We fly supplies to field teams that no road reaches. We need a long-range FPV quadcopter, flown by radio and live video, that carries a load out and drops it or lands with it.

1. Payload: 4 kg, on our carrier. It straddles the middle of the belly and takes four M4 screws on 100 × 50 mm.
2. Battery: our 12-cell pack, 44.4 V, 16 Ah, 4 kg, 190 × 76 × 130 mm, with an AS150 anti-spark plug. Crews change it without tools.
3. Laden hover on 1,850 W from the pack, and at least 15 minutes of it on 80% of the charge.
4. Full thrust at least twice the laden weight, for wind and climbs.
5. Size: within 1.1 × 1.1 m with the propellers turning, and 200 mm high with antenna and pack.
6. Mass without pack and payload: 5 kg at most.
7. Laden, it starts from and lands on our stand, which holds it under the four arms. We want no landing gear.
8. It carries the radio units that we already use: a 19 mm camera with M2 side screws, a 5.8 GHz transmitter with an SMA antenna 185 mm long, and a 915 MHz receiver with a 135 mm dipole. The camera must tilt from level to 30 degrees up, set by hand.
9. Dry weather, air up to 40 °C.
10. The pilot can stop the motors by radio, and the craft can be made dead for transport.
11. 400 a year, at a cost of about 1,600 euros each without pack and radio units.

The maker is a small machining and electronics shop with two assemblers. It can pay for moulds for one kind of part at most.

**Design reasoning**

### What 12 kg asks of four rotors

Payload and pack weigh 8 kg, and the craft's parts and wires add up to about 4.5 kg. That makes 12.5 kg in all: 30.7 N a rotor in the hover.

Hover power falls as the propeller grows. A 19-inch propeller sweeps 0.183 m², and 30.7 N through it costs at least 256 W of induced power. I expect 0.86 N m at 4,010 rpm, which is 361 W at the shaft. Four of these make 1,444 W, and at 84% electrical efficiency the pack gives 1,720 W. The thinner air at 40 °C adds about 3%, which makes 1,770 W. A 17-inch propeller would save 0.1 kg on the craft, but need about 1,950 W in that air and miss the target.

The motors stand on an 800 mm diagonal, 566 mm apart. With 483 mm discs the swept square is 1,049 mm, and 83 mm stay free between neighbouring discs.

### Arms: hollow, and of a cheap laminate

Each arm is a 25 mm square tube with a 1.5 mm wall. At full thrust, 78 N act 284 mm beyond the outer arm bolt: 22 N m. The bolt's holes leave a section modulus of about 695 mm³ there, so the stress is 32 MPa. A solid flat arm 25 mm wide would have to be at least 13 mm thick for the same stress. That is more than twice the material, with no room inside for wires.

Tubes and plates are phenolic laminate. Carbon fibre would be far stiffer and stronger, but it costs several times as much. The price aim decides this. The laminate's strength isn't shown yet: at the edges of the bolt holes the 32 MPa more than doubles. That peak has to be set against the laminate's fatigue strength before release, and the wall made thicker if it falls short. The cost is flexibility: with a modulus of 7 GPa the tip rises about 7 mm at full thrust, and with 0.7 kg of motor on it the arm swings near 20 Hz.

### The root: clamping a thin tube hard

The arms lie between two 3 mm centre plates. Two M4 bolts, 39 mm apart, hold each one. The 22 N m becomes a couple of about 570 N there, so I tighten each bolt to 1.5 kN, with about 1.2 N m on the driver. At 3 kN the sleeves' ends and the arm nuts' flanges, 26 mm² each, would press on the laminate with 115 MPa; 1.5 kN leaves 57 MPa. Even that would crush a bare tube, so an aluminium sleeve stands round each bolt. It is 24.8 mm long, so the plates squeeze the 25 mm tube by 0.2 mm before the sleeve takes the rest. Upright cheeks with tabs in both plates hold the tube sideways. Cup washers spread the bolt heads' force on the laminate.

### The tip: thrust goes into the tube

A seat plate and a floor plate, each 3.5 mm thick, lie above and below the tube. Two M3 screws draw them onto its side walls, so these carry the thrust. Two side plates close the box. Their slots are 0.5 mm taller than the tabs in them, so the tabs carry no thrust.

### Direct drive

A small motor with a 3:1 gear would turn at 19,000 rpm and add gears that need grease and a housing. An outrunner drives the propeller directly.

- **Needed:** 0.86 N m in the hover, about 2.2 N m at 6,400 rpm and 78 N.
- **Given:** 1.5 N m rated, 3 N m peak. At 200 rpm/V the motor makes 0.048 N m per ampere, so 31 A and 63 A.
- **Speed:** 200 × 44.4 = 8,880 rpm unloaded. The controller governs it to 6,400.

Full thrust is thus above the rated torque and only for bursts. At rated torque a rotor gives about 53 N, 1.7 times the hover.

The shaft runs in two 698 ball bearings with centres 42 mm apart. Thrust passes through a circlip and shim into the lower bearing, and from there to a shoulder in the base. A wave spring preloads both bearings with 25 N. Three 3 mm pins on a 7 mm radius drive the propeller: 143 N each at 3 N m. The M6 stud alone centres it.

### Propellers take the mould money

The blades are thin and twisted, and 1,600 propellers are needed a year. Two assemblers can't lay up that many. They are moulded in glass-filled nylon, in one mould for each hand. Nothing else gets a mould.

### Controllers out on the arms

Four controllers in the body would heat each other in a shallow bay. Each sits on its arm instead, with its outer 54 mm under the propeller disc. Its milled aluminium cover reaches down to the transistors with two ribs and is the heat sink.

Three phase wires run from the motor into the tube's open end and leave by a window in its flank at the controller's outer end. Supply and signal wires are tied along both flanks. Between the centre plates lie the distribution board, the flight controller on rubber grommets, and a regulator for 12 and 5 V. The pack gives 40 A in the hover and is held to 180 A. The AS150 plug carries 150 A steadily and 250 A at peak.

### Pack above, payload below

The pack lies on a plate 3 mm above the deck. One strap passes through that gap, the other round the tail of the upper plate. Both are 500 mm long, for a pack of 412 mm girth. Lengthways they would hold the pack by their grip alone, so a printed stop stands before it and another behind it. They reach 12 mm above its underside and leave it 1 mm of play at each end. At 100 N, 2.5 times the pack's weight, a stop is stressed to about 10 MPa; printed nylon breaks at about 45. The carrier screws into four M4 nuts in the lower plate, about 10 N each in the hover and 25 N at full thrust. They are set from above, so the load pulls them against the plate.

### Camera and antennas

The camera hangs between two printed cheeks on the nose posts. A second pair of screws in arc slots limits the tilt. Upright on the deck, the video antenna would reach about 220 mm. Its mast therefore leans back to 40 degrees above level, and the head ends at about 180 mm. The dipole lies behind the tail.

### Making 400 a year

- **Plates:** routed from sheet, with relieved corners in the tab slots, as a round cutter leaves no square corner.
- **Tubes:** sawn from stock, then drilled and routed.
- **Sleeves, spacers and posts:** turned from bright aluminium bar.
- **Motor base and cap:** turned and milled aluminium. The rotor ring is turned steel and the shaft hardened and ground.
- **Camera and antenna brackets, pack stops:** printed in nylon powder.
- **Boards:** etched and reflowed. Bearings, magnets, stators, screws and radio units are bought.

### Assembly and service

Motors come first, then arms. The lower plate gets its nuts, keel, posts, boards and camera. The arms are set on it and their wires soldered, and the upper plate, with the pack's stops already screwed on, closes the body. The controllers are soldered while open, then covered. Propellers go on last, with one lock nut each. Changing an arm or motor needs a soldering iron.

### Check against the brief

1. **Payload 4 kg:** interface met, with four M4 nuts on 100 × 50 mm astride the 55 mm wide keel; lift to be tested. Dropping the load is open: the flight board has no output for it. I must ask whether your carrier has its own radio release; if not, the board needs an output for one.
2. **Pack:** it fits, and two straps and one plug are undone without tools. The stops before and behind it keep it from sliding lengthways, so this doesn't rest on the straps' grip.
3. **Hover on 1,850 W:** estimated at 1,720 W for 12.5 kg, and at 1,770 W in air of 40 °C; to be tested. 80% of 710 Wh then lasts 19 minutes. The 4% to spare rests on my estimate of the torque, so the hover power must be measured with sample blades before the moulds are ordered.
4. **Thrust:** 4 × 78 N against 123 N is 2.5 times, in bursts; to be tested. The rated torque gives only 78 × 1.5 / 2.2 = 53 N a rotor, 1.7 times the hover. Twice the weight is thus for bursts too, and how long the motors bear it must be tested.
5. **Size:** met, 1,049 mm square and about 180 mm high. The pack's top is at 170.5 mm.
6. **Mass:** parts and wires add up to about 4.5 kg, within the 5 kg; to be weighed.
7. **Stand:** room met, landing shocks to be tested. The tubes' undersides are free from 135 to 349 mm from the centre.
8. **Radio units:** met, with a tilt of 0 to 35 degrees, set by hand and clamped with a hex key. Their range isn't shown: the video antenna's weak axis points up and back, toward the pilot on the way out. The distance you need has to be agreed and flown.
9. **40 °C:** to be tested, the regulator first. Motors and boards are unsealed, so dry weather is a real limit.
10. **Stop:** met, by the arming switch on the radio. Pulling the plug isolates the craft.
11. **Cost:** not costed; parts and assembly hours must be added up against the 1,600 euros before release. Phenolic laminate, stock bar and tube, printed brackets and a single moulded kind of part serve it.

The weakest spot is the arms' flexibility. Flight tests must show that the controller can be tuned round 20 Hz. The arm bolts' 1.5 kN is over twice the 570 N, but with 57 MPa on the laminate they may still lose tension; this too is to be tested. Protection of the motor feeds is missed: the current limits prevent overload, but nothing breaks a short circuit in them. Each needs a fuse at the distribution board that carries the controller's peak of 63 A and breaks the pack's short-circuit current. That current, a fuse that suits it and the room for four of them have to be worked out.

### Feeds that can burn

The fuses aren't in the model that follows. For safety, they hold up its release.

design.py (build123d, millimetres) builds the pieces and their assembly, and ends with product, the parts list, where each made piece names the folder of its shop programs. Its other words: bodies: what moves as one, the first standing still; joins: how the copies of a body hold; joints: a tree, each at 0 in the pose drawn; holds_by: the pair that keeps a setting, or hand, or load; stops: copies that meet at the end of a range; cables: drawn only; order: each copy with the way it comes from, and how far; show: about six seconds of the product at work; carries: the load of its use; yearly: how many are made in a year; spec: the ratings, loads, sizes and flows of such a product; drives: what moves each axis; tools: tool points with their payload; balances: it walks, flies, swims or balances. Part 1 of 2:

FILE: design.py
"""Heavy-lift long-range FPV quadcopter with 19-inch propellers. The nose points to -y, the left side is +x."""
import math

from build123d import *


# ---- layout; along an arm, u runs outward from the middle and v to the left of it
MOTOR_U = 400  # half the diagonal
ARMS = {"front left": -45, "rear left": 45, "rear right": 135, "front right": 225}
CLOCKWISE = (True, False, True, False)
BLADE_ANGLES = (-19, 27, 59, 24)
SPOKE_ANGLES = (60, 180, 60, 300)  # from the first blade to the first spoke: the drive pins stand between the blades
WINDOW_SIDES = (1, -1, 1, -1)  # each tube's wire window faces the craft's side
M2_CLEAR, M3_CLEAR, M4_CLEAR = 2.2, 3.2, 4.3
M3_SINK, M4_SINK = 6.8, 9.0
M3_PRESS_HOLE, M4_PRESS_HOLE = 4.2, 5.4
WASHER_D, WASHER_T = 7, 0.5  # ISO 7089 M3
LEAD_IN = 0.3

# ---- arm tubes
TUBE, TUBE_WALL, TUBE_CORNER = 25, 1.5, 2
TUBE_FROM, TUBE_TO = 65, 444
WINDOW_U, WINDOW_L, WINDOW_H, WINDOW_R = 207, 22, 13, 3
BOLT_U = (77, 116)
CHEEK_SCREW_U = 107
# Sleeves and cross spacers enter through one wall, stop with a shoulder on the other, and are bonded in that one by their spigots
SLEEVE_D, SLEEVE_SPIGOT, SLEEVE_BORE = 10, 8.5, 4.2  # 26 mm2 of the spigot's end bear round the arm nut's hole: 57 MPa under 1.5 kN
CROSS_D = 6  # its spigot is as thick as a spacer
SPACER_D, SPACER_TAP, TAP_DRILL_M3 = 5, 8, 2.5
SEAT_PLAY = 0.1  # sleeves and spacers in the tube's holes
NIP = 0.2  # what stands inside a clamp is this much shorter than the tube is wide, so that the tube is squeezed
INSIDE_L = TUBE - NIP

# ---- routed plates
PLATE_T = 3
TAB_PLAY, RELIEF_R = 0.2, 1.1  # corner reliefs for a 2 mm cutter
MOUNT_T, MOUNT_EAR = 3.5, 3
TUBE_Z = MOUNT_EAR + MOUNT_T + TUBE / 2
LOWER_Z = TUBE_Z - TUBE / 2 - PLATE_T
KEEL_Z = LOWER_Z - PLATE_T
BAY_Z = LOWER_Z + PLATE_T
UPPER_Z = TUBE_Z + TUBE / 2
DECK_Z = UPPER_Z + PLATE_T
FLANK_V = TUBE / 2 + PLATE_T / 2  # middle of cheeks and mount sides
WAIST_X, WAIST_Y, NOTCH_Y = 86, 51, 66
LOBE, LOBE_TIP, LOBE_SIDE, LOBE_FRONT, NOTCH_X = 101, 90, 60, 64, 35
NOSE_X, NOSE_Y, FORK_X, FORK_Y = 23.5, -150, 14, -119
TAIL_X, TAIL_Y = 19.5, 186
NOSE_POST, BODY_POST, TAIL_POST = (19, -145), (20, 61), (15, 177)
POST_L = UPPER_Z - LOWER_Z
STACK = 30.5  # the 30.5 mm M3 board pattern
PATTERN_Y, PATTERN_SIZES, PATTERN_D = -91, (20, 25.5, 30.5), 2  # spare board holes in the nose
TAIL_PATTERN_Y, TAIL_HOLE_Y, TAIL_HOLE_D = 130, 106, 9  # the same holes in the tail, and a spare hole for wires, which the rear pack stop covers
SLOT_W, NOSE_SLOT_L, TAIL_SLOT, SIDE_SLOT_X, SIDE_SLOT_L = 3, 18, (11, 90), 60, 44
STRAP_SLOT_X, STRAP_SLOT_L = 36, 24
COAX_HOLE_Y, COAX_HOLE_D = 160, 6
VENT_X, VENT_L, VENT_W = 48, 30, 10  # cooling slots in the lower plate
PAYLOAD_PATTERN = (100, 50)  # four M4 nuts in the lower plate for a payload carrier
CHEEK_FROM, CHEEK_TO, CHEEK_TABS, CHEEK_TAB_L = 66, 125, (76.5, 115), 12
BATTERY_W, BATTERY_L, BATTERY_CHAMFER, BATTERY_GAP = 66, 112, 10, 3
BATTERY_Z = DECK_Z + BATTERY_GAP
PAD_X, PAD_W, PAD_L, PAD_T = 74, 20, 43, 4
# Stops before and behind the 190 mm pack, with 1 mm of play at each end
STOP_Y, STOP_W, STOP_L, STOP_T, STOP_WALL, STOP_H, STOP_SCREW = 96, 34, 20, 5, 5, 18, (9, 15)
CUP_D, CUP_TOP_D, CUP_H, CUP_FLOOR, CUP_BORE = 10, 8.6, 4.6, 1.2, 7.6  # the head of an ISO 4762 M4 has twice the room of its shank

# ---- motor mounts, about the motor's axis
SIDE_L, SIDE_H, EAR_L = 101, 2 * TUBE_Z, 16
MOUNT_L, MOUNT_TAB_A, MOUNT_TAB_L, MOUNT_SCREW_A = 90, 41.5, 7, 35
SEAT_L, SEAT_W, MOUNT_BORE = 32, 40, 14
# Two screws under the motor draw seat and floor onto the tube's side walls; the tabs' slots are taller than the tabs, so that they take none of this
SEAT_SCREW_A, SEAT_SCREW_HOLE, STACK_PLAY = 21.5, 3.4, 0.3
MOTOR_Z = UPPER_Z + MOUNT_T

# ---- motor 5425, 12 teeth and 14 magnets, heights above its mounting face
MOTOR_PCD, FOOT_R, FOOT_H, FLANGE_D, FOOT_BLEND = 30, 5, 7, 31, 3
NECK_D, COLUMN_D, COLUMN_BORE, COLUMN_H = 25, 23, 16.5, 53
BEARING_BORE, BEARING_D, BEARING_W, BEARING_RACE, BALL_D = 8, 19, 6, 11.5, 3.2  # 698
SEAT_FIT, JOURNAL_PLAY = 0.01, 0.01  # the outer rings are pressed in (N7), and the shaft slides through the inner ones (g5)
SPRING_H = 1  # a wave spring under the shaft's collar preloads both bearings, the lower one in the direction of the thrust
BEARING_Z = (5, COLUMN_H - BEARING_W)
TEETH, STATOR_D, STATOR_Z, STATOR_H = 12, 54, 22, 25
# A pole carries 215 microweber: 1.65 T in a tooth, 1.5 T in the yoke and at most 1.7 T in the ring
YOKE_D, TOOTH_W, SHOE_T, SLOT_MOUTH, COIL_END = 29, 5.5, 1.6, 2.5, 4.5
POLES, MAGNET_ARC, AIR_GAP, BOND = 14, 21, 0.45, 0.05
COMB_H, COMB_GAP = 3, 10.6  # teeth on the cap's spigot space the magnets
CAN_D, CAN_BORE, CAN_FROM, CAN_TO, SEAM_Z, SEAM_W, SEAM_DEPTH = 63, 58, 16, 55, 52, 0.6, 0.2  # the seam's flanks slope at 45 degrees
SKIRT_BORE, SKIRT_H = 60.5, 5  # room under the magnets for the putty that balances the bell to G2.5
RIM_Z, RIM_CHAMFER, RIM_BORE, SEAT_Z, SEAT_D = 57.5, 1.5, 55, 65, 22
CAP_FROM, CAP_EAVE, CAP_HUB_Z = STATOR_Z + STATOR_H, 54, 58
SPOKES, SPOKE_ROOT, SPOKE_TIP, WINDOW_BLEND = 5, 12, 4.5, 1.6
BEVEL, BEVEL_TIP, BEVEL_FROM, BEVEL_TO = 0.8, 0.4, 13.5, 25.5  # along both edges of each spoke; the cutter's point runs so far beside them
PIN_D, PIN_L, PIN_R, PIN_FIT = 3, 12, 7, 0.02  # three dowels drive the propeller: 143 N each at 3 N m, 10 MPa on the nylon
SHAFT_FROM, SHAFT_TO, COLLAR_D, STUD_D, THREAD_FROM, CAP_FIT = 2.5, 89, 11, 6, 79, 0.03
STUD_PLAY = 0.02  # the stud's plain part centres the propeller in its reamed bore
SHIM_D, SHIM_T, CLIP_T, GROOVE_D, GROOVE_W = 14, 0.5, 0.8, 7.6, 0.9  # DIN 988 and DIN 471
CLIP_Z = BEARING_Z[0] - SHIM_T - CLIP_T
PHASE_D, PHASE_PITCH, PHASE_Z = 3.5, 3.6, 2.6
LEAD_SLEEVE_A, LEAD_SLEEVE_Z, LEAD_SLEEVE_L, LEAD_SLOPE = 24.5, 6.5, 18, 10

# ---- propeller 19 x 9, three blades
BLADES, HUB_D, HUB_END_D, HUB_H, BLADE_Z, ROOT_BLEND = 3, 23, 22.4, 14.5, 7.5, 1.5
HUB_DRAFT, EDGE_LAND, CAMBER = 1, 0.7, 0.03
# A web stands behind each blade, and every third hole takes a drive pin. The stud alone centres the hub: the pins have 0.24 of room at their ends for the moulding's scatter
HUB_CORES, HUB_CORE_D, HUB_CORE_DEPTH = 9, 3.4, 12
HUB_WASHER_T, HUB_WASHER_BORE = 1.5, 6.2
CONING = 1.5  # the blades rise so that their pull cancels the thrust's bending: 20 MPa on the 83 mm2 root at 6,400 rpm, 8 in the hover
# radius, chord, blade angle, thickness, leading edge ahead of the blade's axis, leading edge above it
BLADE = [(6, 17, 23, 6.8, 7.1, 2.2), (13, 17.5, 25, 6.4, 7.3, 2.5), (20, 19.5, 28, 5.7, 8, 3.3), (33.5, 26.8, 30, 5.5, 10.7, 4.9), (50.3, 34.6, 28, 4.9, 14, 5.9),
         (72.6, 41.4, 24, 4.7, 17.3, 6), (95, 42.5, 20, 4.4, 17.9, 5.4), (123, 39.1, 16.5, 3.9, 16.8, 4.2), (156.5, 32.4, 13, 3.4, 14.5, 2.8),
         (190, 25.7, 11, 2.7, 11.7, 1.9), (218, 19, 9.5, 2.1, 8.9, 1.3), (232.5, 15.6, 9, 1.7, 6.7, 1), (241.5, 10.1, 8.5, 1.3, 1.7, 0.3)]

# ---- speed controllers, about their own middle
ESC_U, ESC_L, ESC_W, ESC_T, ESC_R = 179, 67, 47, 2, 2.5
ESC_HOLES = [(a * 30.5, b * 20.5) for a in (-1, 1) for b in (-1, 1)]
TAPE_T, ESC_POST_H, COVER_T = 1.5, 12, 1.5
FILM_T = 0.25
ESC_Z = UPPER_Z + FILM_T + TAPE_T
COVER_Z = ESC_Z + ESC_T + ESC_POST_H
FET_A, FET_H, GAP_PAD_T = (5.5, 19.5), 2.4, 1  # high and low side rows
RIB_L, RIB_W, RIB_R = 9, 44, 1
RIB_H = ESC_POST_H - FET_H - 0.75 * GAP_PAD_T  # squeezes the gap pad by a quarter
PHASE_PADS = [(30, v) for v in (-12, 0, 12)]
FEED_PADS = {-1: (-26.5, -10), 1: (-26.5, 10)}  # plus, minus; open from above until the cover goes on
SIGNAL_PADS = {-1: (-31.5, -1.1), 1: (-31.5, 1.1)}  # throttle, telemetry
FEED_HOLE, SIGNAL_HOLE = 3.6, 0.9
CAP_V, CAP_D, CAP_L, CAP_Z, CAP_A, CAP_PIN_A, CAP_PITCH, CAP_HOLE = (-15, -5, 5, 15), 8, 25, 9, -34.5, -31.5, 3.5, 0.9  # 13 mm of each lead are used
BED_U, BED_L, BED_W, BED_T = 124, 5, 32, 7  # foam under the capacitors' free ends, so that their leads don't shake off

# ---- boards in the body
PDB, PDB_T, PDB_R, PDB_GAP = 76, 2, 5, 3
PDB_Z = BAY_Z + PDB_GAP
PDB_PAD_U, PDB_PAD_V = 38, 8
BATTERY_PADS, BATTERY_HOLE = [(-7, 30.5), (7, 30.5)], 5
AUX_PADS = [(34.5, 2), (34.5, -2)]  # to the regulator
SENSE_PADS = [(x, -34.5) for x in (-3, 0, 3)]  # to the flight board: ground, current, voltage
STANDOFF_H, GROMMET_D, GROMMET_LIP, GROMMET_HOLE = 5, 6, 1.5, 4
FC, FC_T, FC_R = 46, 1.6, 3
FC_PAD_U, FC_PAD_V = 27.3, 3  # throttle and telemetry wires
FC_SOCKETS = {"camera": (-5, -FC / 2), "sense": (5, -FC / 2), "power": (FC / 2, -5), "video": (5, FC / 2), "radio": (-5, FC / 2)}
# JST series and pitch. The sockets that carry 12 V are of the larger, latching series, which no other lead fits
FC_SERIES = {name: ("GH", 1.25) if name in ("power", "video") else ("SH", 1) for name in FC_SOCKETS}
FC_Z = PDB_Z + PDB_T + STANDOFF_H + GROMMET_LIP
REG_X, REG_W, REG_L, REG_T, REG_R = 72, 24, 38, 1.6, 2
REG_Z = BAY_Z + FILM_T + TAPE_T
REG_IN = [(-9.5, 2), (-9.5, -2)]
REG_OUT = [(-9.5, y) for y in (-9, -12, -15)]  # 5 V, ground, 12 V
VTX_Y, VTX_W, VTX_L, VTX_H, VTX_HOLES, VTX_GAP = 130, 30, 41, 13, 20, 5
VTX_Z = LOWER_Z + VTX_GAP
RX_Y, RX_W, RX_L, RX_H = 84, 18, 26, 5

# ---- wires and their ties
FEED_D, SIGNAL_D, LEAD_D, CORE_D = 4.2, 1.4, 6.5, 0.9  # 12, 24, 8 and 28 AWG, silicone
PAIR_PITCH, TIE_W, TIE_T = 3.1, 2.5, 0.8
GRIP_Y, GRIP_W, GRIP_T, GRIP_SLOT_L = 57, 3.6, 1.1, 7  # the battery leads are tied down on the lower plate

# ---- camera, 19 mm size with an M12 lens
CAMERA, CAMERA_FRONT, CAMERA_BACK, LENS_D, LENS_TO = 19, 7, 8, 14.4, 18.5
CAMERA_Y, CAMERA_Z, CAMERA_TILT, TILT_MAX = -131, LOWER_Z + POST_L / 2, 20, 35
WAVE_T = 0.5
CAMERA_LOCK, CAMERA_HOLE = 5.5, 2.5  # from the tilt axis back to the second pair of screws
COLLAR_OD, COLLAR_BORE = 9, 5.4  # printed collars on the posts
CHEEK_BORE = 4.9  # drilled, and tight on the nose posts, so that the camera can't rattle
WEB_X, WEB_T, WEB_TO, BOSS_D = 13.5, 3, -120, 16

# ---- antennas
MAST_Z, MAST_RISE, MAST_L, MAST_D, MAST_FOOT_W, MAST_WALL = 4, 40, 34, 13, 26, 2
HOLDER_W, HOLDER_L, HOLDER_T = 39, 13, 4.5
SMA_D, SMA_PITCH, SMA_AF, SMA_HOLE, SMA_NUT_T = 6.35, 0.706, 8, 6.6, 1.6  # SMA, 1/4-36
STEM_D, STEM_STRAIGHT, STEM_BEND_R, STEM_DROOP, HEAD_D, HEAD_H = 3.2, 50, 380, 15.5, 35, 20
AERIAL_Y, AERIAL_Z, AERIAL_L, AERIAL_D = 199, 1.5, 135, 2
AERIAL_TIP_D, AERIAL_TIP_L = 3.2, 15
HORN_X, HORN_T, HORN_H, HORN_DROP, HORN_TO = 18, 6, 8, 2.8, 204
AERIAL_COLLAR_H, BRIDGE_T, BRIDGE_H = 13, 3, 4

# ---- straps: their middle line runs round these circles (x, z, radius; clockwise if negative)
STRAP_W, STRAP_T, BUCKLE_WIRE, BUCKLE_PITCH, BUCKLE_W = 20, 1.5, 2.5, 9, 25
STRAP_L = 500  # closes round a 12-cell 16 Ah pack (190 x 76 x 130, girth 412) and the plate with 50 of lap; the inside is rubber-coated to grip it
# The first end is sewn down round the buckle; the other passes through it and closes on its own hooks, and its spare length is folded back or wound on.
# The last point only gives the way in which the strap ends. The laps are drawn with air between the layers
FRONT_STRAP = [(-40, 58, 0), (-34, 70, -6), (-40, 80, 2.25), (-22.25, 56, 20), (-33, 39, 2.25), (33, 39, 2.25), (23, 45, 13), (-8, 70, 21), (-33.5, 46, -2.6), (-14, 72, -21.5), (-8, 70, -23.3), (23, 45, -15.3),
               (40.3, 49, 2.25), (-8, 70, 25.6), (-16, 95.6, 0)]
REAR_STRAP = [(-30, 47, 0), (-24, 59, -6), (-30, 69, 2.25), (-25.75, 43, 6.5), (-19.5, 33, 2.25), (19.5, 33, 2.25), (14, 70, 22), (20, 50, 41), (-23.3, 44, -2.6), (-4, 62, -21.5), (14, 70, -24.3),
              (19.5, 33, -4.55), (-19.5, 33, -4.55), (-25.75, 43, -8.8), (-34.55, 66, 0)]
REAR_STRAP_Y = 79.5
PLUG_AT, PLUG_LEAN, PLUG_W, PLUG_T, PLUG_H, PLUG_PITCH = (-43, 104, 45), 30, 23, 11.5, 23, 11.5
PLUG_PIN, PLUG_RIBS, PLUG_RIB_PITCH = 7, 4, 2.5  # AS150 anti-spark contacts

ON_BASE = (Align.CENTER, Align.CENTER, Align.MIN)
HANGING = (Align.CENTER, Align.CENTER, Align.MAX)


def on_arm(angle, u, v):
    c, s = math.cos(math.radians(angle)), math.sin(math.radians(angle))
    return (u * c - v * s, u * s + v * c)


def pair(x, y):
    return [(-x, y), (x, y)]


def square(x, y):
    return pair(x, -y) + pair(x, y)


STACK_HOLES = square(STACK / 2, STACK / 2)
BODY_POSTS = square(*BODY_POST)
END_POSTS = pair(*NOSE_POST) + pair(*TAIL_POST)
BOLT_HOLES = [on_arm(a, u, 0) for a in ARMS.values() for u in BOLT_U]
MOTOR_HOLES = [on_arm(a, MOTOR_PCD / 2, 0) for a in ARMS.values()]
VTX_SCREWS = [(x, VTX_Y + y) for x, y in square(VTX_HOLES / 2, VTX_HOLES / 2)]
PATTERN_HOLES = [(x, PATTERN_Y + y) for s in PATTERN_SIZES for x, y in square(s / 2, s / 2)]
TAIL_PATTERN_HOLES = [(x, y - PATTERN_Y + TAIL_PATTERN_Y) for x, y in PATTERN_HOLES]
PAYLOAD_HOLES = square(PAYLOAD_PATTERN[0] / 2, PAYLOAD_PATTERN[1] / 2)
SEAT_HOLES = pair(SEAT_SCREW_A, 0)
STOP_HOLES = square(STOP_SCREW[0], STOP_Y + STOP_SCREW[1])
PIN_HOLES = [on_arm(k * 360 / BLADES, PIN_R, 0) for k in range(BLADES)]
PDB_PADS = {(a, side): on_arm(a, PDB_PAD_U, side * PDB_PAD_V) for a in ARMS.values() for side in (-1, 1)}


# ================================================================ sketches that several pieces use
def mirrored(half):
    """The corners (x, y, radius) of an outline that is symmetric about the y axis, from those of its right half."""
    return half + [(-x, y, r) for x, y, r in reversed(half)]


def quartered(quarter):
    """The same from one quarter, listed anticlockwise from the x axis."""
    return mirrored([(x, -y, r) for x, y, r in reversed(quarter)] + quarter)


def outline(corners):
    """A polygon with rounded corners. A radius of None is a square inside corner with a relief for the cutter."""
    with BuildSketch() as sketch:
        Polygon(*[c[:2] for c in corners], align=None)
        for x, y, r in corners:
            if r:
                fillet(sketch.vertices().sort_by_distance((x, y, 0))[0], r)
        for k, (x, y, r) in enumerate(corners):
            if r is None:
                ways = [(Vector(c[:2]) - Vector(x, y)).normalized() for c in (corners[k - 1], corners[(k + 1) % len(corners)])]
                with Locations(Vector(x, y) + (ways[0] + ways[1]).normalized() * (RELIEF_R - TAB_PLAY)):
                    Circle(RELIEF_R, mode=Mode.SUBTRACT)
    return sketch.sketch


def tab_slot(length, width):
    """The slot for a tab of that size, with relieved corners."""
    inset = 2 * (RELIEF_R - TAB_PLAY) * math.sqrt(0.5)
    with BuildSketch() as sketch:
        Rectangle(length + TAB_PLAY, width + TAB_PLAY)
        with GridLocations(length + TAB_PLAY - inset, width + TAB_PLAY - inset, 2, 2):
            Circle(RELIEF_R)
    return sketch.sketch


def turned(profile):
    """The solid that a profile of (radius, z) gives about the z axis."""
    with BuildPart() as part:
        with BuildSketch(Plane.XZ):
            Polygon(*profile, align=None)
        revolve(axis=Axis.Z)
    return part.part


LOBES = [(NOTCH_X, -NOTCH_Y, 3), (LOBE_FRONT, -LOBE, 4), (LOBE_TIP, -LOBE, 10), (LOBE, -LOBE_TIP, 10), (LOBE, -LOBE_SIDE, 4), (WAIST_X, -WAIST_Y, 4)]
LOBES += [(x, -y, r) for x, y, r in reversed(LOBES)]
FORK = [(FORK_X - 4, FORK_Y, 3), (FORK_X, FORK_Y - 6, 3), (FORK_X, NOSE_Y, 4.5), (NOSE_X, NOSE_Y, 4.5)]
CHEEK_SLOTS = [Location(on_arm(a, u, side * FLANK_V), a) for a in ARMS.values() for u in CHEEK_TABS for side in (-1, 1)]


# ================================================================ frame
def make_upper_plate():
    shape = outline(mirrored(FORK + [(NOSE_X, -NOTCH_Y, 6)] + LOBES + [(TAIL_X, NOTCH_Y, 3), (TAIL_X, TAIL_Y, 3)]))
    slot = tab_slot(CHEEK_TAB_L, PLATE_T)
    with BuildPart() as plate:
        with BuildSketch():
            add(shape)
            with Locations(*CHEEK_SLOTS):
                add(slot, mode=Mode.SUBTRACT)
            with Locations(*pair(SIDE_SLOT_X, 0)):
                SlotOverall(SIDE_SLOT_L, SLOT_W, rotation=90, mode=Mode.SUBTRACT)
            with Locations(*pair(STRAP_SLOT_X, 0)):
                SlotOverall(STRAP_SLOT_L, SLOT_W, rotation=90, mode=Mode.SUBTRACT)
            with Locations((0, PATTERN_Y), *pair(*TAIL_SLOT)):
                SlotOverall(NOSE_SLOT_L, SLOT_W, rotation=90, mode=Mode.SUBTRACT)
        extrude(amount=PLATE_T)
        for places, d in ((BOLT_HOLES, M4_CLEAR), (BODY_POSTS + END_POSTS, M3_CLEAR), (STACK_HOLES + STOP_HOLES, M3_PRESS_HOLE), (PATTERN_HOLES + TAIL_PATTERN_HOLES, PATTERN_D),
                          ([(0, TAIL_HOLE_Y)], TAIL_HOLE_D), ([(0, COAX_HOLE_Y)], COAX_HOLE_D)):
            with Locations(*places):
                Hole(d / 2)
    return plate.part


def make_lower_plate():
    shape, slot = outline(mirrored(LOBES)), tab_slot(CHEEK_TAB_L, PLATE_T)
    with BuildPart() as plate:
        with BuildSketch():
            add(shape)
            with Locations(*CHEEK_SLOTS):
                add(slot, mode=Mode.SUBTRACT)
            with Locations(*pair(VENT_X, 0)):
                SlotOverall(VENT_L, VENT_W, rotation=90, mode=Mode.SUBTRACT)
            with Locations(*pair(LEAD_D + SLOT_W / 2, GRIP_Y)):
                SlotOverall(GRIP_SLOT_L, SLOT_W, rotation=90, mode=Mode.SUBTRACT)
        extrude(amount=PLATE_T)
        for places, d in ((BOLT_HOLES + PAYLOAD_HOLES, M4_PRESS_HOLE), (BODY_POSTS + STACK_HOLES, M3_CLEAR)):
            with Locations(*places):
                Hole(d / 2)
    return plate.part


def make_keel_plate():
    """The floor of nose and tail. Its underside is up in its own frame, so y is as in the craft and x is turned over."""
    belly = NOSE_X + 4
    shape = outline(mirrored(FORK + [(NOSE_X, -NOTCH_Y - 14, 6), (belly, -NOTCH_Y - 6, 6), (belly, NOTCH_Y + 6, 6), (TAIL_X, NOTCH_Y + 20, 6), (TAIL_X, TAIL_Y, 3)]))
    with BuildPart() as plate:
        with BuildSketch():
            add(shape)
            with Locations((0, PATTERN_Y)):
                SlotOverall(NOSE_SLOT_L, SLOT_W, rotation=90, mode=Mode.SUBTRACT)
            with Locations((0, GRIP_Y)):
                RectangleRounded(2 * (LEAD_D + SLOT_W + 1), GRIP_SLOT_L + 2, 2.5, mode=Mode.SUBTRACT)
        extrude(amount=PLATE_T)
        with Locations(*PATTERN_HOLES):
            Hole(PATTERN_D / 2)
        with Locations(Pos(0, 0, PLATE_T)):
            with Locations(*BODY_POSTS, *END_POSTS, *STACK_HOLES):
                CounterSinkHole(M3_CLEAR / 2, M3_SINK / 2, counter_sink_angle=90)
            with Locations(*VTX_SCREWS):
                CounterSinkHole(M2_CLEAR / 2, M2_CLEAR, counter_sink_angle=90)
    return plate.part


def make_battery_plate():
    x, y = BATTERY_W / 2, BATTERY_L / 2
    shape = outline(quartered([(x, y - BATTERY_CHAMFER, 5), (x - BATTERY_CHAMFER, y, 5)]))
    with BuildPart() as plate:
        extrude(shape, amount=PLATE_T)
        with Locations(*[(x, y, PLATE_T) for x, y in STACK_HOLES]):
            CounterSinkHole(M3_CLEAR / 2, M3_SINK / 2, counter_sink_angle=90)
    return plate.part


TUBE_CROSS_U = (CHEEK_SCREW_U, MOTOR_U - MOUNT_SCREW_A, MOTOR_U + MOUNT_SCREW_A)
TUBE_SEAT_HOLES = [(MOTOR_U + a, v) for a, v in SEAT_HOLES]


def make_arm_tube():
    with BuildPart() as tube:
        with BuildSketch(Plane.YZ.offset(TUBE_FROM)):
            RectangleRounded(TUBE, TUBE, TUBE_CORNER)
            RectangleRounded(TUBE - 2 * TUBE_WALL, TUBE - 2 * TUBE_WALL, TUBE_CORNER - TUBE_WALL, mode=Mode.SUBTRACT)
        extrude(amount=TUBE_TO - TUBE_FROM)
        with Locations(*[(u, 0) for u in BOLT_U]):
            Hole((SLEEVE_SPIGOT + SEAT_PLAY) / 2)
            Cylinder((SLEEVE_D + SEAT_PLAY) / 2, TUBE, align=ON_BASE, mode=Mode.SUBTRACT)
        with Locations(*[Pos(u, 0) * Rot(-90, 0, 0) for u in TUBE_CROSS_U]):
            Hole((SPACER_D + SEAT_PLAY) / 2)
            Cylinder((CROSS_D + SEAT_PLAY) / 2, TUBE, align=ON_BASE, mode=Mode.SUBTRACT)
        with Locations(*TUBE_SEAT_HOLES):
            Hole(SEAT_SCREW_HOLE / 2)
        with BuildSketch(Plane.XZ):
            with Locations((WINDOW_U, 0)):
                RectangleRounded(WINDOW_L, WINDOW_H, WINDOW_R)
        extrude(amount=-TUBE, mode=Mode.SUBTRACT)
    return tube.part


def make_root_cheek():
    edge, top = INSIDE_L / 2, []
    for u in reversed(CHEEK_TABS):
        a, b = u + CHEEK_TAB_L / 2, u - CHEEK_TAB_L / 2
        top += [(a, edge, None), (a, edge + PLATE_T, 0.5), (b, edge + PLATE_T, 0.5), (b, edge, None)]
    top = [(CHEEK_TO, edge, 1)] + top + [(CHEEK_FROM, edge, 1)]
    shape = outline(top + [(u, -z, r) for u, z, r in reversed(top)])
    with BuildPart() as cheek:
        extrude(shape, amount=PLATE_T)
        with Locations((CHEEK_SCREW_U, 0)):
            Hole(M3_CLEAR / 2)
    return cheek.part


def make_mount_side():
    end, ear, edge, seat = SIDE_L / 2, SIDE_H / 2, TUBE / 2 + MOUNT_T - 0.5, SEAT_L / 2 + 1.5
    shape = outline(quartered([(end, ear, 4), (end - EAR_L + 1, ear, 3), (end - EAR_L - 2, edge, 2), (seat + 2, edge, 2), (seat, TUBE / 2 - TAB_PLAY, 1.5)]))
    slot = tab_slot(MOUNT_TAB_L, MOUNT_T + STACK_PLAY)
    with BuildPart() as side:
        with BuildSketch():
            add(shape)
            with Locations(*square(MOUNT_TAB_A, (TUBE + MOUNT_T) / 2)):
                add(slot, mode=Mode.SUBTRACT)
        extrude(amount=PLATE_T)
        with Locations(*pair(MOUNT_SCREW_A, 0)):
            Hole(M3_CLEAR / 2)
    return side.part


def make_mount_plate():
    """The motor's seat, with its countersinks toward the tube; the same plate closes the mount below. Its shoulders stay clear of the sides, which nip the tube."""
    edge, tab, root = (INSIDE_L - TAB_PLAY) / 2, TUBE / 2 + PLATE_T, MOUNT_TAB_A - MOUNT_TAB_L / 2
    shape = outline(quartered([(MOUNT_L / 2, tab, 0.5), (root, tab, 0.5), (root, edge, None), (SEAT_L / 2, edge, None), (SEAT_L / 2, SEAT_W / 2, 4)]))
    with BuildPart() as plate:
        extrude(shape, amount=MOUNT_T)
        Hole(MOUNT_BORE / 2)
        with Locations(*SEAT_HOLES):
            Hole(M3_PRESS_HOLE / 2)
        with Locations(*[(x, y, MOUNT_T) for x, y in MOTOR_HOLES]):
            CounterSinkHole(M4_CLEAR / 2, M4_SINK / 2, counter_sink_angle=90)  # M4 on a 30 mm circle
    return plate.part


def pillar(d, length, bore, spigot=None, tap_depth=None):
    """A round pillar, drilled through; with a spigot for the tube's wall at its foot, and tapped M3 from both ends, if these are given."""
    with BuildPart() as part:
        Cylinder((spigot or d) / 2, length, align=ON_BASE)
        if spigot:
            with Locations((0, 0, TUBE_WALL)):
                Cylinder(d / 2, length - TUBE_WALL, align=ON_BASE)
        rims = part.edges().filter_by(GeomType.CIRCLE).group_by(Axis.Z)
        chamfer(rims[0] + rims[-1], LEAD_IN)
        Hole(bore / 2)
        if tap_depth:
            with Locations((0, 0, length), Rot(180, 0, 0)):
                Hole(3 / 2, tap_depth)
    return part.part


def make_crush_sleeve():
    return pillar(SLEEVE_D, INSIDE_L, SLEEVE_BORE, SLEEVE_SPIGOT)


def make_spacer():
    return pillar(SPACER_D, TUBE, TAP_DRILL_M3, tap_depth=SPACER_TAP)


def make_cross_spacer():
    return pillar(CROSS_D, INSIDE_L, TAP_DRILL_M3, SPACER_D, SPACER_TAP)


def make_post():
    return pillar(SPACER_D, POST_L, TAP_DRILL_M3, tap_depth=SPACER_TAP)


CUP_PROFILE = [(CUP_D / 2, 0), (CUP_D / 2, 2), (CUP_TOP_D / 2, CUP_H)]


def make_cup_washer():
    return turned([(M4_CLEAR / 2, 0), *CUP_PROFILE, (CUP_BORE / 2, CUP_H), (CUP_BORE / 2, CUP_FLOOR), (M4_CLEAR / 2, CUP_FLOOR)])


def pad(length, width, thickness, radius=1):
    with BuildPart() as part:
        with BuildSketch():
            RectangleRounded(length, width, radius)
        extrude(amount=thickness)
    return part.part


def make_side_pad():
    return pad(PAD_W, PAD_L, PAD_T, 2)


def make_pack_stop():
    """Its upright face, at y = 0, meets the pack's end; the foot runs away from the pack along +y."""
    profile = outline([(0, 0, 0), (STOP_L, 0, 0), (STOP_L, STOP_T, 1), (STOP_WALL, STOP_T, 2), (STOP_WALL, STOP_H, 1.5), (0, STOP_H, 1.5)])
    with BuildPart() as stop:
        with BuildSketch(Plane.YZ):
            add(profile)
        extrude(amount=STOP_W / 2, both=True)
        with Locations(*pair(*STOP_SCREW)):
            Hole(M3_CLEAR / 2)
    return stop.part


def camera_cheek(side):
    """About its post; the web runs back along +y. A second screw of the camera runs in an arc slot, whose ends limit the tilt."""
    inner, back, pivot = WEB_X - NOSE_POST[0], WEB_TO - NOSE_POST[1], CAMERA_Y - NOSE_POST[1]
    spare = math.degrees((CAMERA_HOLE - 2) / 2 / CAMERA_LOCK)
    with BuildPart() as cheek:
        with BuildSketch() as plan:
            Circle(COLLAR_OD / 2)
            Polygon((inner, 3), (-COLLAR_OD / 2 + 0.5, 0), (3, 2), (inner + WEB_T, 8), (inner + WEB_T, back), (inner, back), align=None)
            fillet(plan.vertices().group_by(Axis.Y)[-1], 1)
            Circle(CHEEK_BORE / 2, mode=Mode.SUBTRACT)
        extrude(amount=POST_L / 2, both=True)
        chamfer(cheek.edges().filter_by(GeomType.CIRCLE).filter_by(lambda e: abs(e.radius - CHEEK_BORE / 2) < 0.01), LEAD_IN)
        with BuildSketch(Plane.YZ.offset(inner)):
            with Locations((pivot + 2, 0)):
                Circle(BOSS_D / 2)
        extrude(amount=CAMERA / 2 - WEB_X)
        with BuildSketch(Plane.YZ):
            with Locations((pivot, 0)):
                Circle(CAMERA_HOLE / 2)
            with BuildLine(mode=Mode.PRIVATE) as track:
                CenterArc((pivot, 0), CAMERA_LOCK, -spare, 2 * spare - TILT_MAX)
            SlotArc(track.wire(), CAMERA_HOLE)
        extrude(amount=NOSE_POST[0], both=True, mode=Mode.SUBTRACT)
        if side < 0:
            mirror(about=Plane.YZ, mode=Mode.REPLACE)
    return cheek.part


def make_left_camera_cheek():
    return camera_cheek(1)


def make_right_camera_cheek():
    return camera_cheek(-1)


MAST = Pos(0, 0, MAST_Z) * Rot(MAST_RISE - 90, 0, 0)


def make_antenna_holder():
    with BuildPart() as holder:
        for along, width in ((-6, MAST_FOOT_W), (4, MAST_FOOT_W - 7), (13, MAST_D + 1.5), (MAST_L, MAST_D)):
            with BuildSketch(Plane(MAST).offset(along)):
                RectangleRounded(width, MAST_D, 4.5)
        loft()
        split(bisect_by=Plane.XY)
        split(bisect_by=Plane.XZ.offset(HOLDER_L / 2 - 0.5), keep=Keep.BOTTOM)
        with BuildSketch():
            RectangleRounded(HOLDER_W, HOLDER_L, 4)
        extrude(amount=HOLDER_T)
        with BuildSketch(Plane(MAST).offset(MAST_L - MAST_WALL)):
            RegularPolygon(SMA_AF / 2 + 0.2, 6, major_radius=False)  # holds the jack's hexagon
        extrude(amount=-2 * MAST_L, mode=Mode.SUBTRACT)
        with Locations(MAST * Pos(0, 0, MAST_L)):
            Hole(SMA_HOLE / 2, 2 * MAST_WALL)
        with Locations(*[(x, 0, HOLDER_T) for x in (-TAIL_POST[0], TAIL_POST[0])]):
            Hole(M3_CLEAR / 2 + 0.1)
            Cylinder(WASHER_D / 2 + 0.3, MAST_D, align=ON_BASE, mode=Mode.SUBTRACT)
    return holder.part


def make_aerial_holder():
    """Two collars on the tail posts, and two horns that step down behind the keel and carry the aerial."""
    reach, tip, step = AERIAL_Y - TAIL_POST[1], HORN_TO - TAIL_POST[1], TAIL_Y - TAIL_POST[1] + 0.5
    horn = outline([(0, 0, 0), (step, 0, 0), (step, -HORN_DROP, 0.5), (tip, -HORN_DROP, 1), (tip, HORN_H - HORN_DROP, 1), (2 * step, HORN_H - HORN_DROP, 3), (step, HORN_H, 3), (0, HORN_H, 1)])
    with BuildPart() as holder:
        with Locations(*pair(TAIL_POST[0], 0)):
            Cylinder(COLLAR_OD / 2, AERIAL_COLLAR_H, align=ON_BASE)
        with Locations((0, BRIDGE_T / 2 + 0.5)):
            Box(2 * TAIL_POST[0], BRIDGE_T, BRIDGE_H, align=ON_BASE)
        with BuildSketch(Plane.YZ.offset(-HORN_X), Plane.YZ.offset(HORN_X)):
            add(horn)
        extrude(amount=HORN_T / 2, both=True)
        with Locations(*pair(TAIL_POST[0], 0)):
            Hole(COLLAR_BORE / 2)
        with BuildSketch(Plane.YZ):
            with Locations((reach, AERIAL_Z + HORN_H / 2)):
                SlotCenterToCenter(HORN_H, AERIAL_D + 0.2, rotation=90)  # the aerial's bed
        extrude(amount=HORN_TO, both=True, mode=Mode.SUBTRACT)
    return holder.part


def strap_turn(before, after, radius):
    """The angle, in radians, through which the band turns between two runs with these normals."""
    return math.atan2(before.cross(after).Z, before.dot(after)) * math.copysign(1, radius) % math.tau


def strap_runs(circles):
    """The straight runs of a band of STRAP_L round these circles: start, end and the normal on the left of each."""
    runs = []
    for (xa, za, ra), (xb, zb, rb) in zip(circles, circles[1:]):
        heading = math.atan2(zb - za, xb - xa) - math.asin((rb - ra) / math.hypot(xb - xa, zb - za))
        left = Vector(-math.sin(heading), math.cos(heading))
        runs.append((Vector(xa, za) - left * ra, Vector(xb, zb) - left * rb, left))
    used = sum((end - start).length + abs(r) * strap_turn(a, b, r) for (start, end, a), (_, _, b), (_, _, r) in zip(runs, runs[1:], circles[1:]))
    start, end, left = runs[-1]
    return runs[:-1] + [(start, start + (end - start).normalized() * (STRAP_L - used), left)]


def strap(circles):
    runs = strap_runs(circles)
    with BuildPart() as band:
        with BuildSketch(Plane.XZ):
            for (start, end, left), following in zip(runs, runs[1:] + [None]):
                with BuildLine():
                    Line(start, end)
                    if following:
                        TangentArc(end, following[0], tangent=(left.Y, -left.X))
                trace(line_width=STRAP_T)
        extrude(amount=STRAP_W / 2, both=True)
    return band.part


def make_front_strap():
    return strap(FRONT_STRAP)


def make_rear_strap():
    return strap(REAR_STRAP)


def make_buckle():
    with BuildPart() as buckle:
        with BuildLine() as ring:
            FilletPolyline((0, -BUCKLE_W / 2), (BUCKLE_PITCH, -BUCKLE_W / 2), (BUCKLE_PITCH, BUCKLE_W / 2), (0, BUCKLE_W / 2), radius=BUCKLE_WIRE, close=True)
        with BuildSketch(Plane.XZ):
            Circle(BUCKLE_WIRE / 2)
        sweep(path=ring.wire())
    return buckle.part


# ================================================================ motor
SEAT_R = (BEARING_D - SEAT_FIT) / 2


def make_motor_base():
    with BuildPart() as base:
        with BuildSketch() as foot:
            Circle(FLANGE_D / 2)
            with Locations(*MOTOR_HOLES):
                Circle(FOOT_R)
            fillet([v for v in foot.vertices() if abs(math.hypot(v.X, v.Y) - FLANGE_D / 2) < 0.01], FOOT_BLEND)
        extrude(amount=FOOT_H)
        Cylinder(NECK_D / 2, STATOR_Z, align=ON_BASE)
        Cylinder(COLUMN_D / 2 - BOND / 2, COLUMN_H, align=ON_BASE)
        Hole(COLUMN_BORE / 2)
        Cylinder(SEAT_R, BEARING_Z[0] + BEARING_W, align=ON_BASE, mode=Mode.SUBTRACT)
        with Locations((0, 0, COLUMN_H)):
            Hole(SEAT_R, BEARING_W)
        rings = base.edges().filter_by(GeomType.CIRCLE).group_by(Axis.Z)
        chamfer(rings[-1] + rings[0].filter_by(lambda e: abs(e.radius - SEAT_R) < 0.01), LEAD_IN)
        with Locations(*MOTOR_HOLES):
            Cylinder(4 / 2, FOOT_H, align=ON_BASE, mode=Mode.SUBTRACT)  # tapped M4
    return base.part


def make_stator_core():
    with BuildPart() as core:
        with BuildSketch():
            Circle(STATOR_D / 2)
            Circle(STATOR_D / 2 - SHOE_T, mode=Mode.SUBTRACT)
            with PolarLocations(STATOR_D / 2, TEETH, start_angle=180 / TEETH):
                Rectangle(3 * SHOE_T, SLOT_MOUTH, mode=Mode.SUBTRACT)
            with PolarLocations((YOKE_D + STATOR_D - SHOE_T) / 4 - 0.5, TEETH):
                Rectangle((STATOR_D - SHOE_T - YOKE_D) / 2 + 1, TOOTH_W)
            Circle(YOKE_D / 2)
            Circle(COLUMN_D / 2, mode=Mode.SUBTRACT)
        extrude(amount=STATOR_H)
    return core.part


def make_winding():
    """Twelve coils, and the ring of cross-overs under them on which the phase wires end."""
    inner, outer = YOKE_D / 2 + 1, STATOR_D / 2 - SHOE_T - 1
    with BuildPart() as coil:
        for r, end in ((inner, COIL_END - 1.5), (outer, COIL_END)):
            with BuildSketch(Plane.YZ.offset(r)):
                RectangleRounded(2 * r * math.tan(math.pi / TEETH) - 0.6, STATOR_H + 2 * end, end)
        loft()
        Box(STATOR_D, TOOTH_W, STATOR_H, mode=Mode.SUBTRACT)
    with BuildPart() as winding:
        with PolarLocations(0, TEETH):
            add(coil.part.moved(Pos(0, 0, STATOR_H / 2)))
        with BuildSketch(Plane.XY.offset(-COIL_END - 0.5)):
            Circle(inner + 2)
            Circle(inner - 2, mode=Mode.SUBTRACT)
        extrude(amount=3)
    return winding.part


def make_rotor_ring():
    with BuildPart() as ring:
        with Locations((0, 0, CAN_FROM)):
            Cylinder(CAN_D / 2, CAN_TO - CAN_FROM, align=ON_BASE)
        Hole(CAN_BORE / 2)
        Cylinder(SKIRT_BORE / 2, CAN_FROM + SKIRT_H, align=ON_BASE, mode=Mode.SUBTRACT)
        chamfer(ring.edges().filter_by(GeomType.CIRCLE).filter_by(lambda e: e.radius != SKIRT_BORE / 2 or e.arc_center.Z < CAN_FROM + 1), LEAD_IN)
        with BuildSketch(Plane.XZ):
            with Locations((CAN_D / 2 - SEAM_DEPTH / 2, SEAM_Z + SEAM_W / 2)):
                Trapezoid(SEAM_W, SEAM_DEPTH, 45, rotation=90)
        revolve(axis=Axis.Z, mode=Mode.SUBTRACT)
    return ring.part


def make_magnet():
    with BuildPart() as magnet:
        with BuildSketch(Plane.XZ):
            with Locations((STATOR_D / 2 + AIR_GAP, 0)):
                Rectangle((CAN_BORE - STATOR_D) / 2 - AIR_GAP - BOND, STATOR_H, align=Align.MIN)
        revolve(axis=Axis.Z, revolution_arc=MAGNET_ARC)
    return magnet.part


SPIGOT_R = (CAN_BORE - BOND) / 2
CAP_TOP = [(CAN_D / 2, RIM_Z - RIM_CHAMFER), (CAN_D / 2 - RIM_CHAMFER, RIM_Z), (RIM_BORE / 2 + 1, RIM_Z), (SEAT_D / 2 + 2, SEAT_Z - 1), (SEAT_D / 2, SEAT_Z - 1), (SEAT_D / 2, SEAT_Z)]
COMB_Z = CAP_FROM - COMB_H
CAP_UNDER = [(SEAT_D / 2, CAP_HUB_Z), (RIM_BORE / 2, CAP_EAVE), (RIM_BORE / 2, COMB_Z)]
CAP_SPIGOT = [(SPIGOT_R - 0.5, COMB_Z), (SPIGOT_R, COMB_Z + 0.5), (SPIGOT_R, CAN_TO), (CAN_D / 2, CAN_TO)]
SPOKE_EDGE = [(SEAT_D / 2 - 2, SPOKE_ROOT / 2), (RIM_BORE / 2, SPOKE_TIP / 2)]


def cap_windows():
    """The openings between the spokes."""
    with BuildSketch() as windows:
        Circle(RIM_BORE / 2 - 0.5)
        Circle(SEAT_D / 2 + 1, mode=Mode.SUBTRACT)
        with PolarLocations(0, SPOKES):
            Polygon(*[(x, -y) for x, y in SPOKE_EDGE], *reversed(SPOKE_EDGE), align=None, mode=Mode.SUBTRACT)
        fillet(windows.vertices(), WINDOW_BLEND)
    return windows.sketch


def bevel_line():
    """The two ends of the line along which the point of a 90 degree cutter bevels a spoke's left edge."""
    root, tip = (Vector(p) for p in SPOKE_EDGE)
    along = (tip - root).normalized()
    (r0, z0), (r1, z1) = CAP_TOP[2:4]
    edge = [root + along * ((x - root.X) / along.X) for x in (BEVEL_FROM, BEVEL_TO)]
    return [p + Vector(-along.Y, along.X) * BEVEL_TIP + Vector(0, 0, z0 + (z1 - z0) * (p.length - r0) / (r1 - r0) - BEVEL - BEVEL_TIP) for p in edge]


def spoke_bevel():
    """The room that this cutter sweeps."""
    start, end = bevel_line()
    way, size = end - start, 3 * BEVEL
    heading, touch = math.degrees(math.atan2(way.Y, way.X)), math.degrees(math.acos(way.Z / math.hypot(way.X, way.Y)))
    with BuildPart() as room:
        with BuildLine() as vee:
            Polyline(start, *[start + Vector(*on_arm(heading + side * touch, size, 0), size) for side in (-1, 1)], close=True)
        extrude(Face(vee.wire()), amount=way.length, dir=way)
        with Locations(start, end):
            Cone(0, size - 0.05, size, align=ON_BASE)
    return room.part


def make_motor_cap():
    r = BEARING_BORE / 2
    blank = turned([(r, CAP_HUB_Z + LEAD_IN), (r + LEAD_IN, CAP_HUB_Z), *CAP_UNDER, *CAP_SPIGOT, *CAP_TOP, (r, SEAT_Z)])
    windows, bevel = cap_windows(), spoke_bevel()
    with BuildPart() as cap:
        add(blank)
        extrude(windows, amount=SEAT_Z, dir=(0, 0, 1), mode=Mode.SUBTRACT)
        with PolarLocations(0, SPOKES):
            add([bevel, bevel.mirror(Plane.XZ)], mode=Mode.SUBTRACT)
        with BuildSketch(Plane.XY.offset(COMB_Z)):
            with PolarLocations(RIM_BORE / 2, POLES):
                Rectangle(CAN_D - RIM_BORE, COMB_GAP)
        extrude(amount=COMB_H, mode=Mode.SUBTRACT)
        with Locations(*PIN_HOLES):
            Hole((PIN_D - PIN_FIT) / 2)
    return cap.part


JOURNAL_R, PEG_R, STUD_R = (BEARING_BORE - JOURNAL_PLAY) / 2, (BEARING_BORE + CAP_FIT) / 2, (STUD_D - STUD_PLAY) / 2
COLLAR_Z = COLUMN_H + SPRING_H
SHAFT_LOWER = [(JOURNAL_R - LEAD_IN, SHAFT_FROM), (JOURNAL_R, SHAFT_FROM + LEAD_IN), (JOURNAL_R, COLLAR_Z), (COLLAR_D / 2, COLLAR_Z)]
SHAFT_UPPER = [(COLLAR_D / 2, CAP_HUB_Z), (PEG_R, CAP_HUB_Z), (PEG_R, SEAT_Z - 1), (PEG_R - LEAD_IN, SEAT_Z - 0.3), (STUD_R, SEAT_Z - 0.3), (STUD_R, SHAFT_TO - 0.7), (STUD_R - 0.7, SHAFT_TO)]


def make_motor_shaft():
    blank = turned([(0, SHAFT_FROM), *SHAFT_LOWER, *SHAFT_UPPER, (0, SHAFT_TO)])
    with BuildPart() as shaft:
        add(blank)
        with BuildSketch(Plane.XY.offset(CLIP_Z)):
            Circle(COLLAR_D / 2)
            Circle(GROOVE_D / 2, mode=Mode.SUBTRACT)
        extrude(amount=GROOVE_W, mode=Mode.SUBTRACT)
    return shaft.part


def ring(bore, outside, height):
    with BuildPart() as part:
        Cylinder(outside / 2, height, align=ON_BASE)
        Hole(bore / 2)
    return part.part


BALL_TRACK_R = (BEARING_BORE + BEARING_D) / 4


def make_bearing_inner_ring():
    blank = ring(BEARING_BORE, BEARING_RACE, BEARING_W)
    with BuildPart() as inner:
        add(blank)
        with Locations((0, 0, BEARING_W / 2)):
            Torus(BALL_TRACK_R, BALL_D / 2 + 0.05, mode=Mode.SUBTRACT)
    return inner.part


def make_bearing_outer_ring():
    """With its shields, and its row of balls as a ring"""
    a, b, c = BEARING_RACE / 2 + 0.05, COLUMN_BORE / 2 - 0.3, BEARING_D / 2
    blank = turned([(a, LEAD_IN), (b, LEAD_IN), (b, 0), (c, 0), (c, BEARING_W), (b, BEARING_W), (b, BEARING_W - LEAD_IN), (a, BEARING_W - LEAD_IN)])
    with BuildPart() as outer:
        add(blank)
        with Locations((0, 0, BEARING_W / 2)):
            Torus(BALL_TRACK_R, BALL_D / 2)
    return outer.part


def make_shim_ring():
    return ring(BEARING_BORE + 0.05, SHIM_D, SHIM_T)


def make_preload_spring():
    """As fitted; its turns and waves are left out"""
    return ring(BEARING_BORE + 0.2, COLLAR_D, SPRING_H)


def make_drive_pin():
    with BuildPart() as pin:
        Cylinder(PIN_D / 2, PIN_L, align=ON_BASE)
        chamfer(pin.edges().filter_by(GeomType.CIRCLE), LEAD_IN)
    return pin.part

def make_circlip():
    inner, back, lug, lug_w, gap, eye = GROOVE_D / 2, 1.5, 3.2, 2.4, 1.8, 1.2
    across = (gap + lug_w) / 2
    with BuildPart() as clip:
        with BuildSketch():
            with Locations((0, 0.2 * back)):
                Circle(inner + 0.8 * back)
            with Locations(*pair(across, -0.6 * inner)):
                Rectangle(lug_w, inner + lug, align=(Align.CENTER, Align.MAX))
            Circle(inner + lug, mode=Mode.INTERSECT)
            Circle(inner, mode=Mode.SUBTRACT)
            Rectangle(gap, inner + 2 * lug, align=(Align.CENTER, Align.MAX), mode=Mode.SUBTRACT)
            with Locations(*pair(across, -math.sqrt((inner + lug - eye) ** 2 - across**2))):
                Circle(eye / 2, mode=Mode.SUBTRACT)
        extrude(amount=CLIP_T)
    return clip.part


def make_lead_sleeve():
    with BuildPart() as sleeve:
        with BuildSketch(Plane.YZ):
            SlotCenterToCenter(2 * PHASE_PITCH, 2 * PHASE_Z)
            SlotCenterToCenter(2 * PHASE_PITCH, PHASE_D + 0.5, mode=Mode.SUBTRACT)
        extrude(amount=LEAD_SLEEVE_L)
    return sleeve.part


# ================================================================ propellers
def blade_curve(row, side):
    """Control points (y, z) of a blade section from leading to trailing edge: its back (1), face (-1) or middle (0)."""
    radius, chord, angle, thick, lead_y, lead_z = row
    level = BLADE_Z + radius * math.tan(math.radians(CONING))
    cos, sin = math.cos(math.radians(angle)), math.sin(math.radians(angle))
    points = []
    for s, swell in ((0, 0), (0.04, 1.2), (0.3, 1.4), (0.6, 0.9), (0.8, 0.5), (1, 0)):
        half = (EDGE_LAND + swell * (thick / cos - EDGE_LAND)) / 2
        points.append((lead_y - s * chord * cos, level + lead_z - s * chord * sin + 5 * CAMBER * chord * s * (1 - s) + side * half))
    return points


def propeller(hand):
    """hand 1 turns anticlockwise, seen from above; -1 is its mirror image."""
    slope = math.tan(math.radians(HUB_DRAFT))
    foot, top = (HUB_END_D / 2, 0), (HUB_END_D / 2, HUB_H)
    with BuildPart() as blade:
        for row in BLADE:
            back, face = blade_curve(row, 1), blade_curve(row, -1)
            with BuildSketch(Plane.YZ.offset(row[0])):
                with BuildLine():
                    Bezier(*back)
                    Line(back[-1], face[-1])
                    Bezier(*reversed(face))
                    Line(face[0], back[0])
                make_face()
        loft()
        if hand < 0:
            mirror(about=Plane.XZ, mode=Mode.REPLACE)
    with BuildPart() as prop:
        with BuildSketch(Plane.XZ.rotated((0, 0, 180 / BLADES))):
            with BuildLine():
                ThreePointArc(foot, (HUB_D / 2, BLADE_Z), top)
                Polyline(top, (STUD_D / 2, HUB_H), (STUD_D / 2, 0), foot)
            make_face()
        revolve(axis=Axis.Z)
        with PolarLocations(0, BLADES):
            add(blade.part)
        fillet(prop.edges().filter_by(GeomType.BSPLINE).filter_by(lambda e: math.hypot((e @ 0.5).X, (e @ 0.5).Y) < HUB_D / 2 + 0.1), ROOT_BLEND)
        with PolarLocations(PIN_R, HUB_CORES, start_angle=180 / BLADES):
            Cone(HUB_CORE_D / 2, HUB_CORE_D / 2 - HUB_CORE_DEPTH * slope, HUB_CORE_DEPTH, align=ON_BASE, mode=Mode.SUBTRACT)
    return prop.part


def make_propeller_ccw():
    return propeller(1)


def make_propeller_cw():
    return propeller(-1)


def make_propeller_washer():
    """Spreads the nut's force over the whole hub."""
    with BuildPart() as washer:
        Cylinder(HUB_D / 2, HUB_WASHER_T, align=ON_BASE)
        chamfer(washer.edges().group_by(Axis.Z)[-1], LEAD_IN)
        Hole(HUB_WASHER_BORE / 2)
    return washer.part


# ================================================================ boards and what belongs to them
def board(length, width, thickness, radius, holes):
    with BuildPart() as part:
        with BuildSketch():
            RectangleRounded(length, width, radius)
            for places, d in holes:
                with Locations(*places):
                    Circle(d / 2, mode=Mode.SUBTRACT)
        extrude(amount=thickness)
    return part.part


CAP_PINS = [(CAP_PIN_A, v + side * CAP_PITCH / 2) for v in CAP_V for side in (-1, 1)]


def make_controller_board():
    return board(ESC_L, ESC_W, ESC_T, ESC_R, [(ESC_HOLES, M2_CLEAR), (PHASE_PADS + list(FEED_PADS.values()), FEED_HOLE), (CAP_PINS, CAP_HOLE)])


def make_controller_cover():
    """Also the heat sink: two ribs reach down to the rows of transistors."""
    with BuildPart() as cover:
        with BuildSketch():
            RectangleRounded(ESC_L, ESC_W, ESC_R)
        extrude(amount=COVER_T)
        with BuildSketch():
            with Locations(*[(a, 0) for a in FET_A]):
                RectangleRounded(RIB_L, RIB_W, RIB_R)
        extrude(amount=-RIB_H)
        with Locations(*ESC_HOLES):
            Hole(M2_CLEAR / 2)
    return cover.part


def make_gap_pad():
    return pad(RIB_L, RIB_W - 8, GAP_PAD_T)


def make_controller_tape():
    return pad(44, TUBE - 2 * TUBE_CORNER, TAPE_T)


def make_insulator():
    return pad(ESC_L, TUBE, FILM_T)


def make_capacitor_bed():
    return pad(BED_L, BED_W, BED_T)


def make_module_tape():
    return pad(RX_W - 4, RX_L - 4, TAPE_T)


def make_capacitor():
    """Lying along -x, with its leads bent down into the board; the origin is on the board between them."""
    with BuildPart() as capacitor:
        with BuildSketch(Plane.YZ.offset(CAP_A - CAP_PIN_A)):
            with Locations((0, CAP_Z)):
                Circle(CAP_D / 2)
        extrude(amount=-CAP_L)
        fillet(capacitor.edges().filter_by(GeomType.CIRCLE), 0.8)
        with Locations((CAP_A - CAP_PIN_A - 2.5, 0, CAP_Z)):
            Torus(CAP_D / 2 + 0.5, 1, rotation=(0, 90, 0), mode=Mode.SUBTRACT)  # the crimp that holds its bung
        for y in (-CAP_PITCH / 2, CAP_PITCH / 2):
            with BuildLine() as wire:
                FilletPolyline((0, y, -ESC_T), (0, y, CAP_Z), (CAP_A - CAP_PIN_A - 1, y, CAP_Z), radius=1.5)
            with BuildSketch(Plane.XY.offset(-ESC_T)):
                with Locations((0, y)):
                    Circle(0.4)
            sweep(path=wire.wire())
    return capacitor.part


def make_distribution_board():
    return board(PDB, PDB, PDB_T, PDB_R, [(STACK_HOLES, M3_CLEAR), (list(PDB_PADS.values()), FEED_HOLE), (BATTERY_PADS, BATTERY_HOLE)])


def make_flight_board():
    return board(FC, FC, FC_T, FC_R, [(STACK_HOLES, GROMMET_HOLE)])


def make_regulator_board():
    return board(REG_W, REG_L, REG_T, REG_R, [])


def make_grommet():
    a, b, c, top = 3 / 2, GROMMET_HOLE / 2, GROMMET_D / 2, FC_T + GROMMET_LIP
    return turned([(a, -GROMMET_LIP), (c, -GROMMET_LIP), (c, 0), (b, 0), (b, FC_T), (c, FC_T), (c, top), (a, top)])


# ================================================================ bought units
def make_camera():
    """About its tilt axis, looking along -y."""
    with BuildPart() as camera:
        with BuildSketch(Plane.XZ.offset(-CAMERA_BACK)):
            RectangleRounded(CAMERA, CAMERA, 2)
        extrude(amount=CAMERA_BACK + CAMERA_FRONT)
        chamfer(camera.edges().group_by(Axis.Y)[0], 1.5)
        for d, to in ((LENS_D + 0.6, CAMERA_FRONT + 2.5), (12, LENS_TO - 4), (LENS_D, LENS_TO)):
            with BuildSketch(Plane.XZ.offset(to)):
                Circle(d / 2)
            extrude(amount=-(4 if to == LENS_TO else to))
        with Locations(Pos(0, -LENS_TO) * Rot(90, 0, 0)):
            Hole(LENS_D / 2 - 1.5, 1.5)
        with Locations(*[Pos(side * CAMERA / 2, y) * Rot(0, side * 90, 0) for side in (-1, 1) for y in (0, CAMERA_LOCK)]):
            Hole(2 / 2, 4)
    return camera.part


def make_camera_lens():
    with BuildPart() as lens:
        Cylinder(LENS_D / 2 - 1.5, 1.5, align=ON_BASE)
        fillet(lens.edges().group_by(Axis.Z)[-1], 1.2)
    return lens.part


def make_video_transmitter():
    with BuildPart() as unit:
        with BuildSketch():
            RectangleRounded(VTX_W, VTX_L, 2)
        extrude(amount=VTX_H)
        with Locations((0, 0, VTX_H)):
            with GridLocations(4, 0, 6, 1):
                Box(2, VTX_L, 5, align=HANGING, mode=Mode.SUBTRACT)
        with Locations(*square(VTX_HOLES / 2, VTX_HOLES / 2)):
            Cylinder(2 / 2, 5, align=ON_BASE, mode=Mode.SUBTRACT)
    return unit.part


def make_receiver():
    return pad(RX_W, RX_L, RX_H, 1.5)


def make_aerial():
    with BuildPart() as aerial:
        Cylinder(AERIAL_D / 2, AERIAL_L, rotation=(0, 90, 0))
        Box(14, 7, 5)
        with Locations(*pair((AERIAL_L - AERIAL_TIP_L) / 2, 0)):
            Cylinder(AERIAL_TIP_D / 2, AERIAL_TIP_L, rotation=(0, 90, 0))
    return aerial.part


def make_antenna_jack():
    """Its flange lies under z = 0."""
    with BuildPart() as jack:
        with BuildSketch():
            RegularPolygon(SMA_AF / 2, 6, major_radius=False)
        extrude(amount=-2)
        Cylinder(SMA_D / 2, 9.5, align=ON_BASE)
        Cylinder(1.8, 9, align=HANGING)
    return jack.part


def hexagon(across_flats, height, bore):
    with BuildPart() as part:
        with BuildSketch():
            RegularPolygon(across_flats / 2, 6, major_radius=False)
            Circle(bore / 2, mode=Mode.SUBTRACT)
        extrude(amount=height)
    return part.part


def make_antenna_nut():
    return hexagon(SMA_AF, SMA_NUT_T, SMA_D)


SMA_PLUG_Z, SMA_PLUG_L = MAST_WALL + SMA_NUT_T + 0.4, 13


def make_antenna_plug():
    with BuildPart() as plug:
        with BuildSketch():
            RegularPolygon(SMA_AF / 2, 6, major_radius=False)
        extrude(amount=8)
        Cylinder(3.2, SMA_PLUG_L, align=ON_BASE)
        Cylinder(SMA_D / 2, 5.5, align=ON_BASE, mode=Mode.SUBTRACT)
    return plug.part
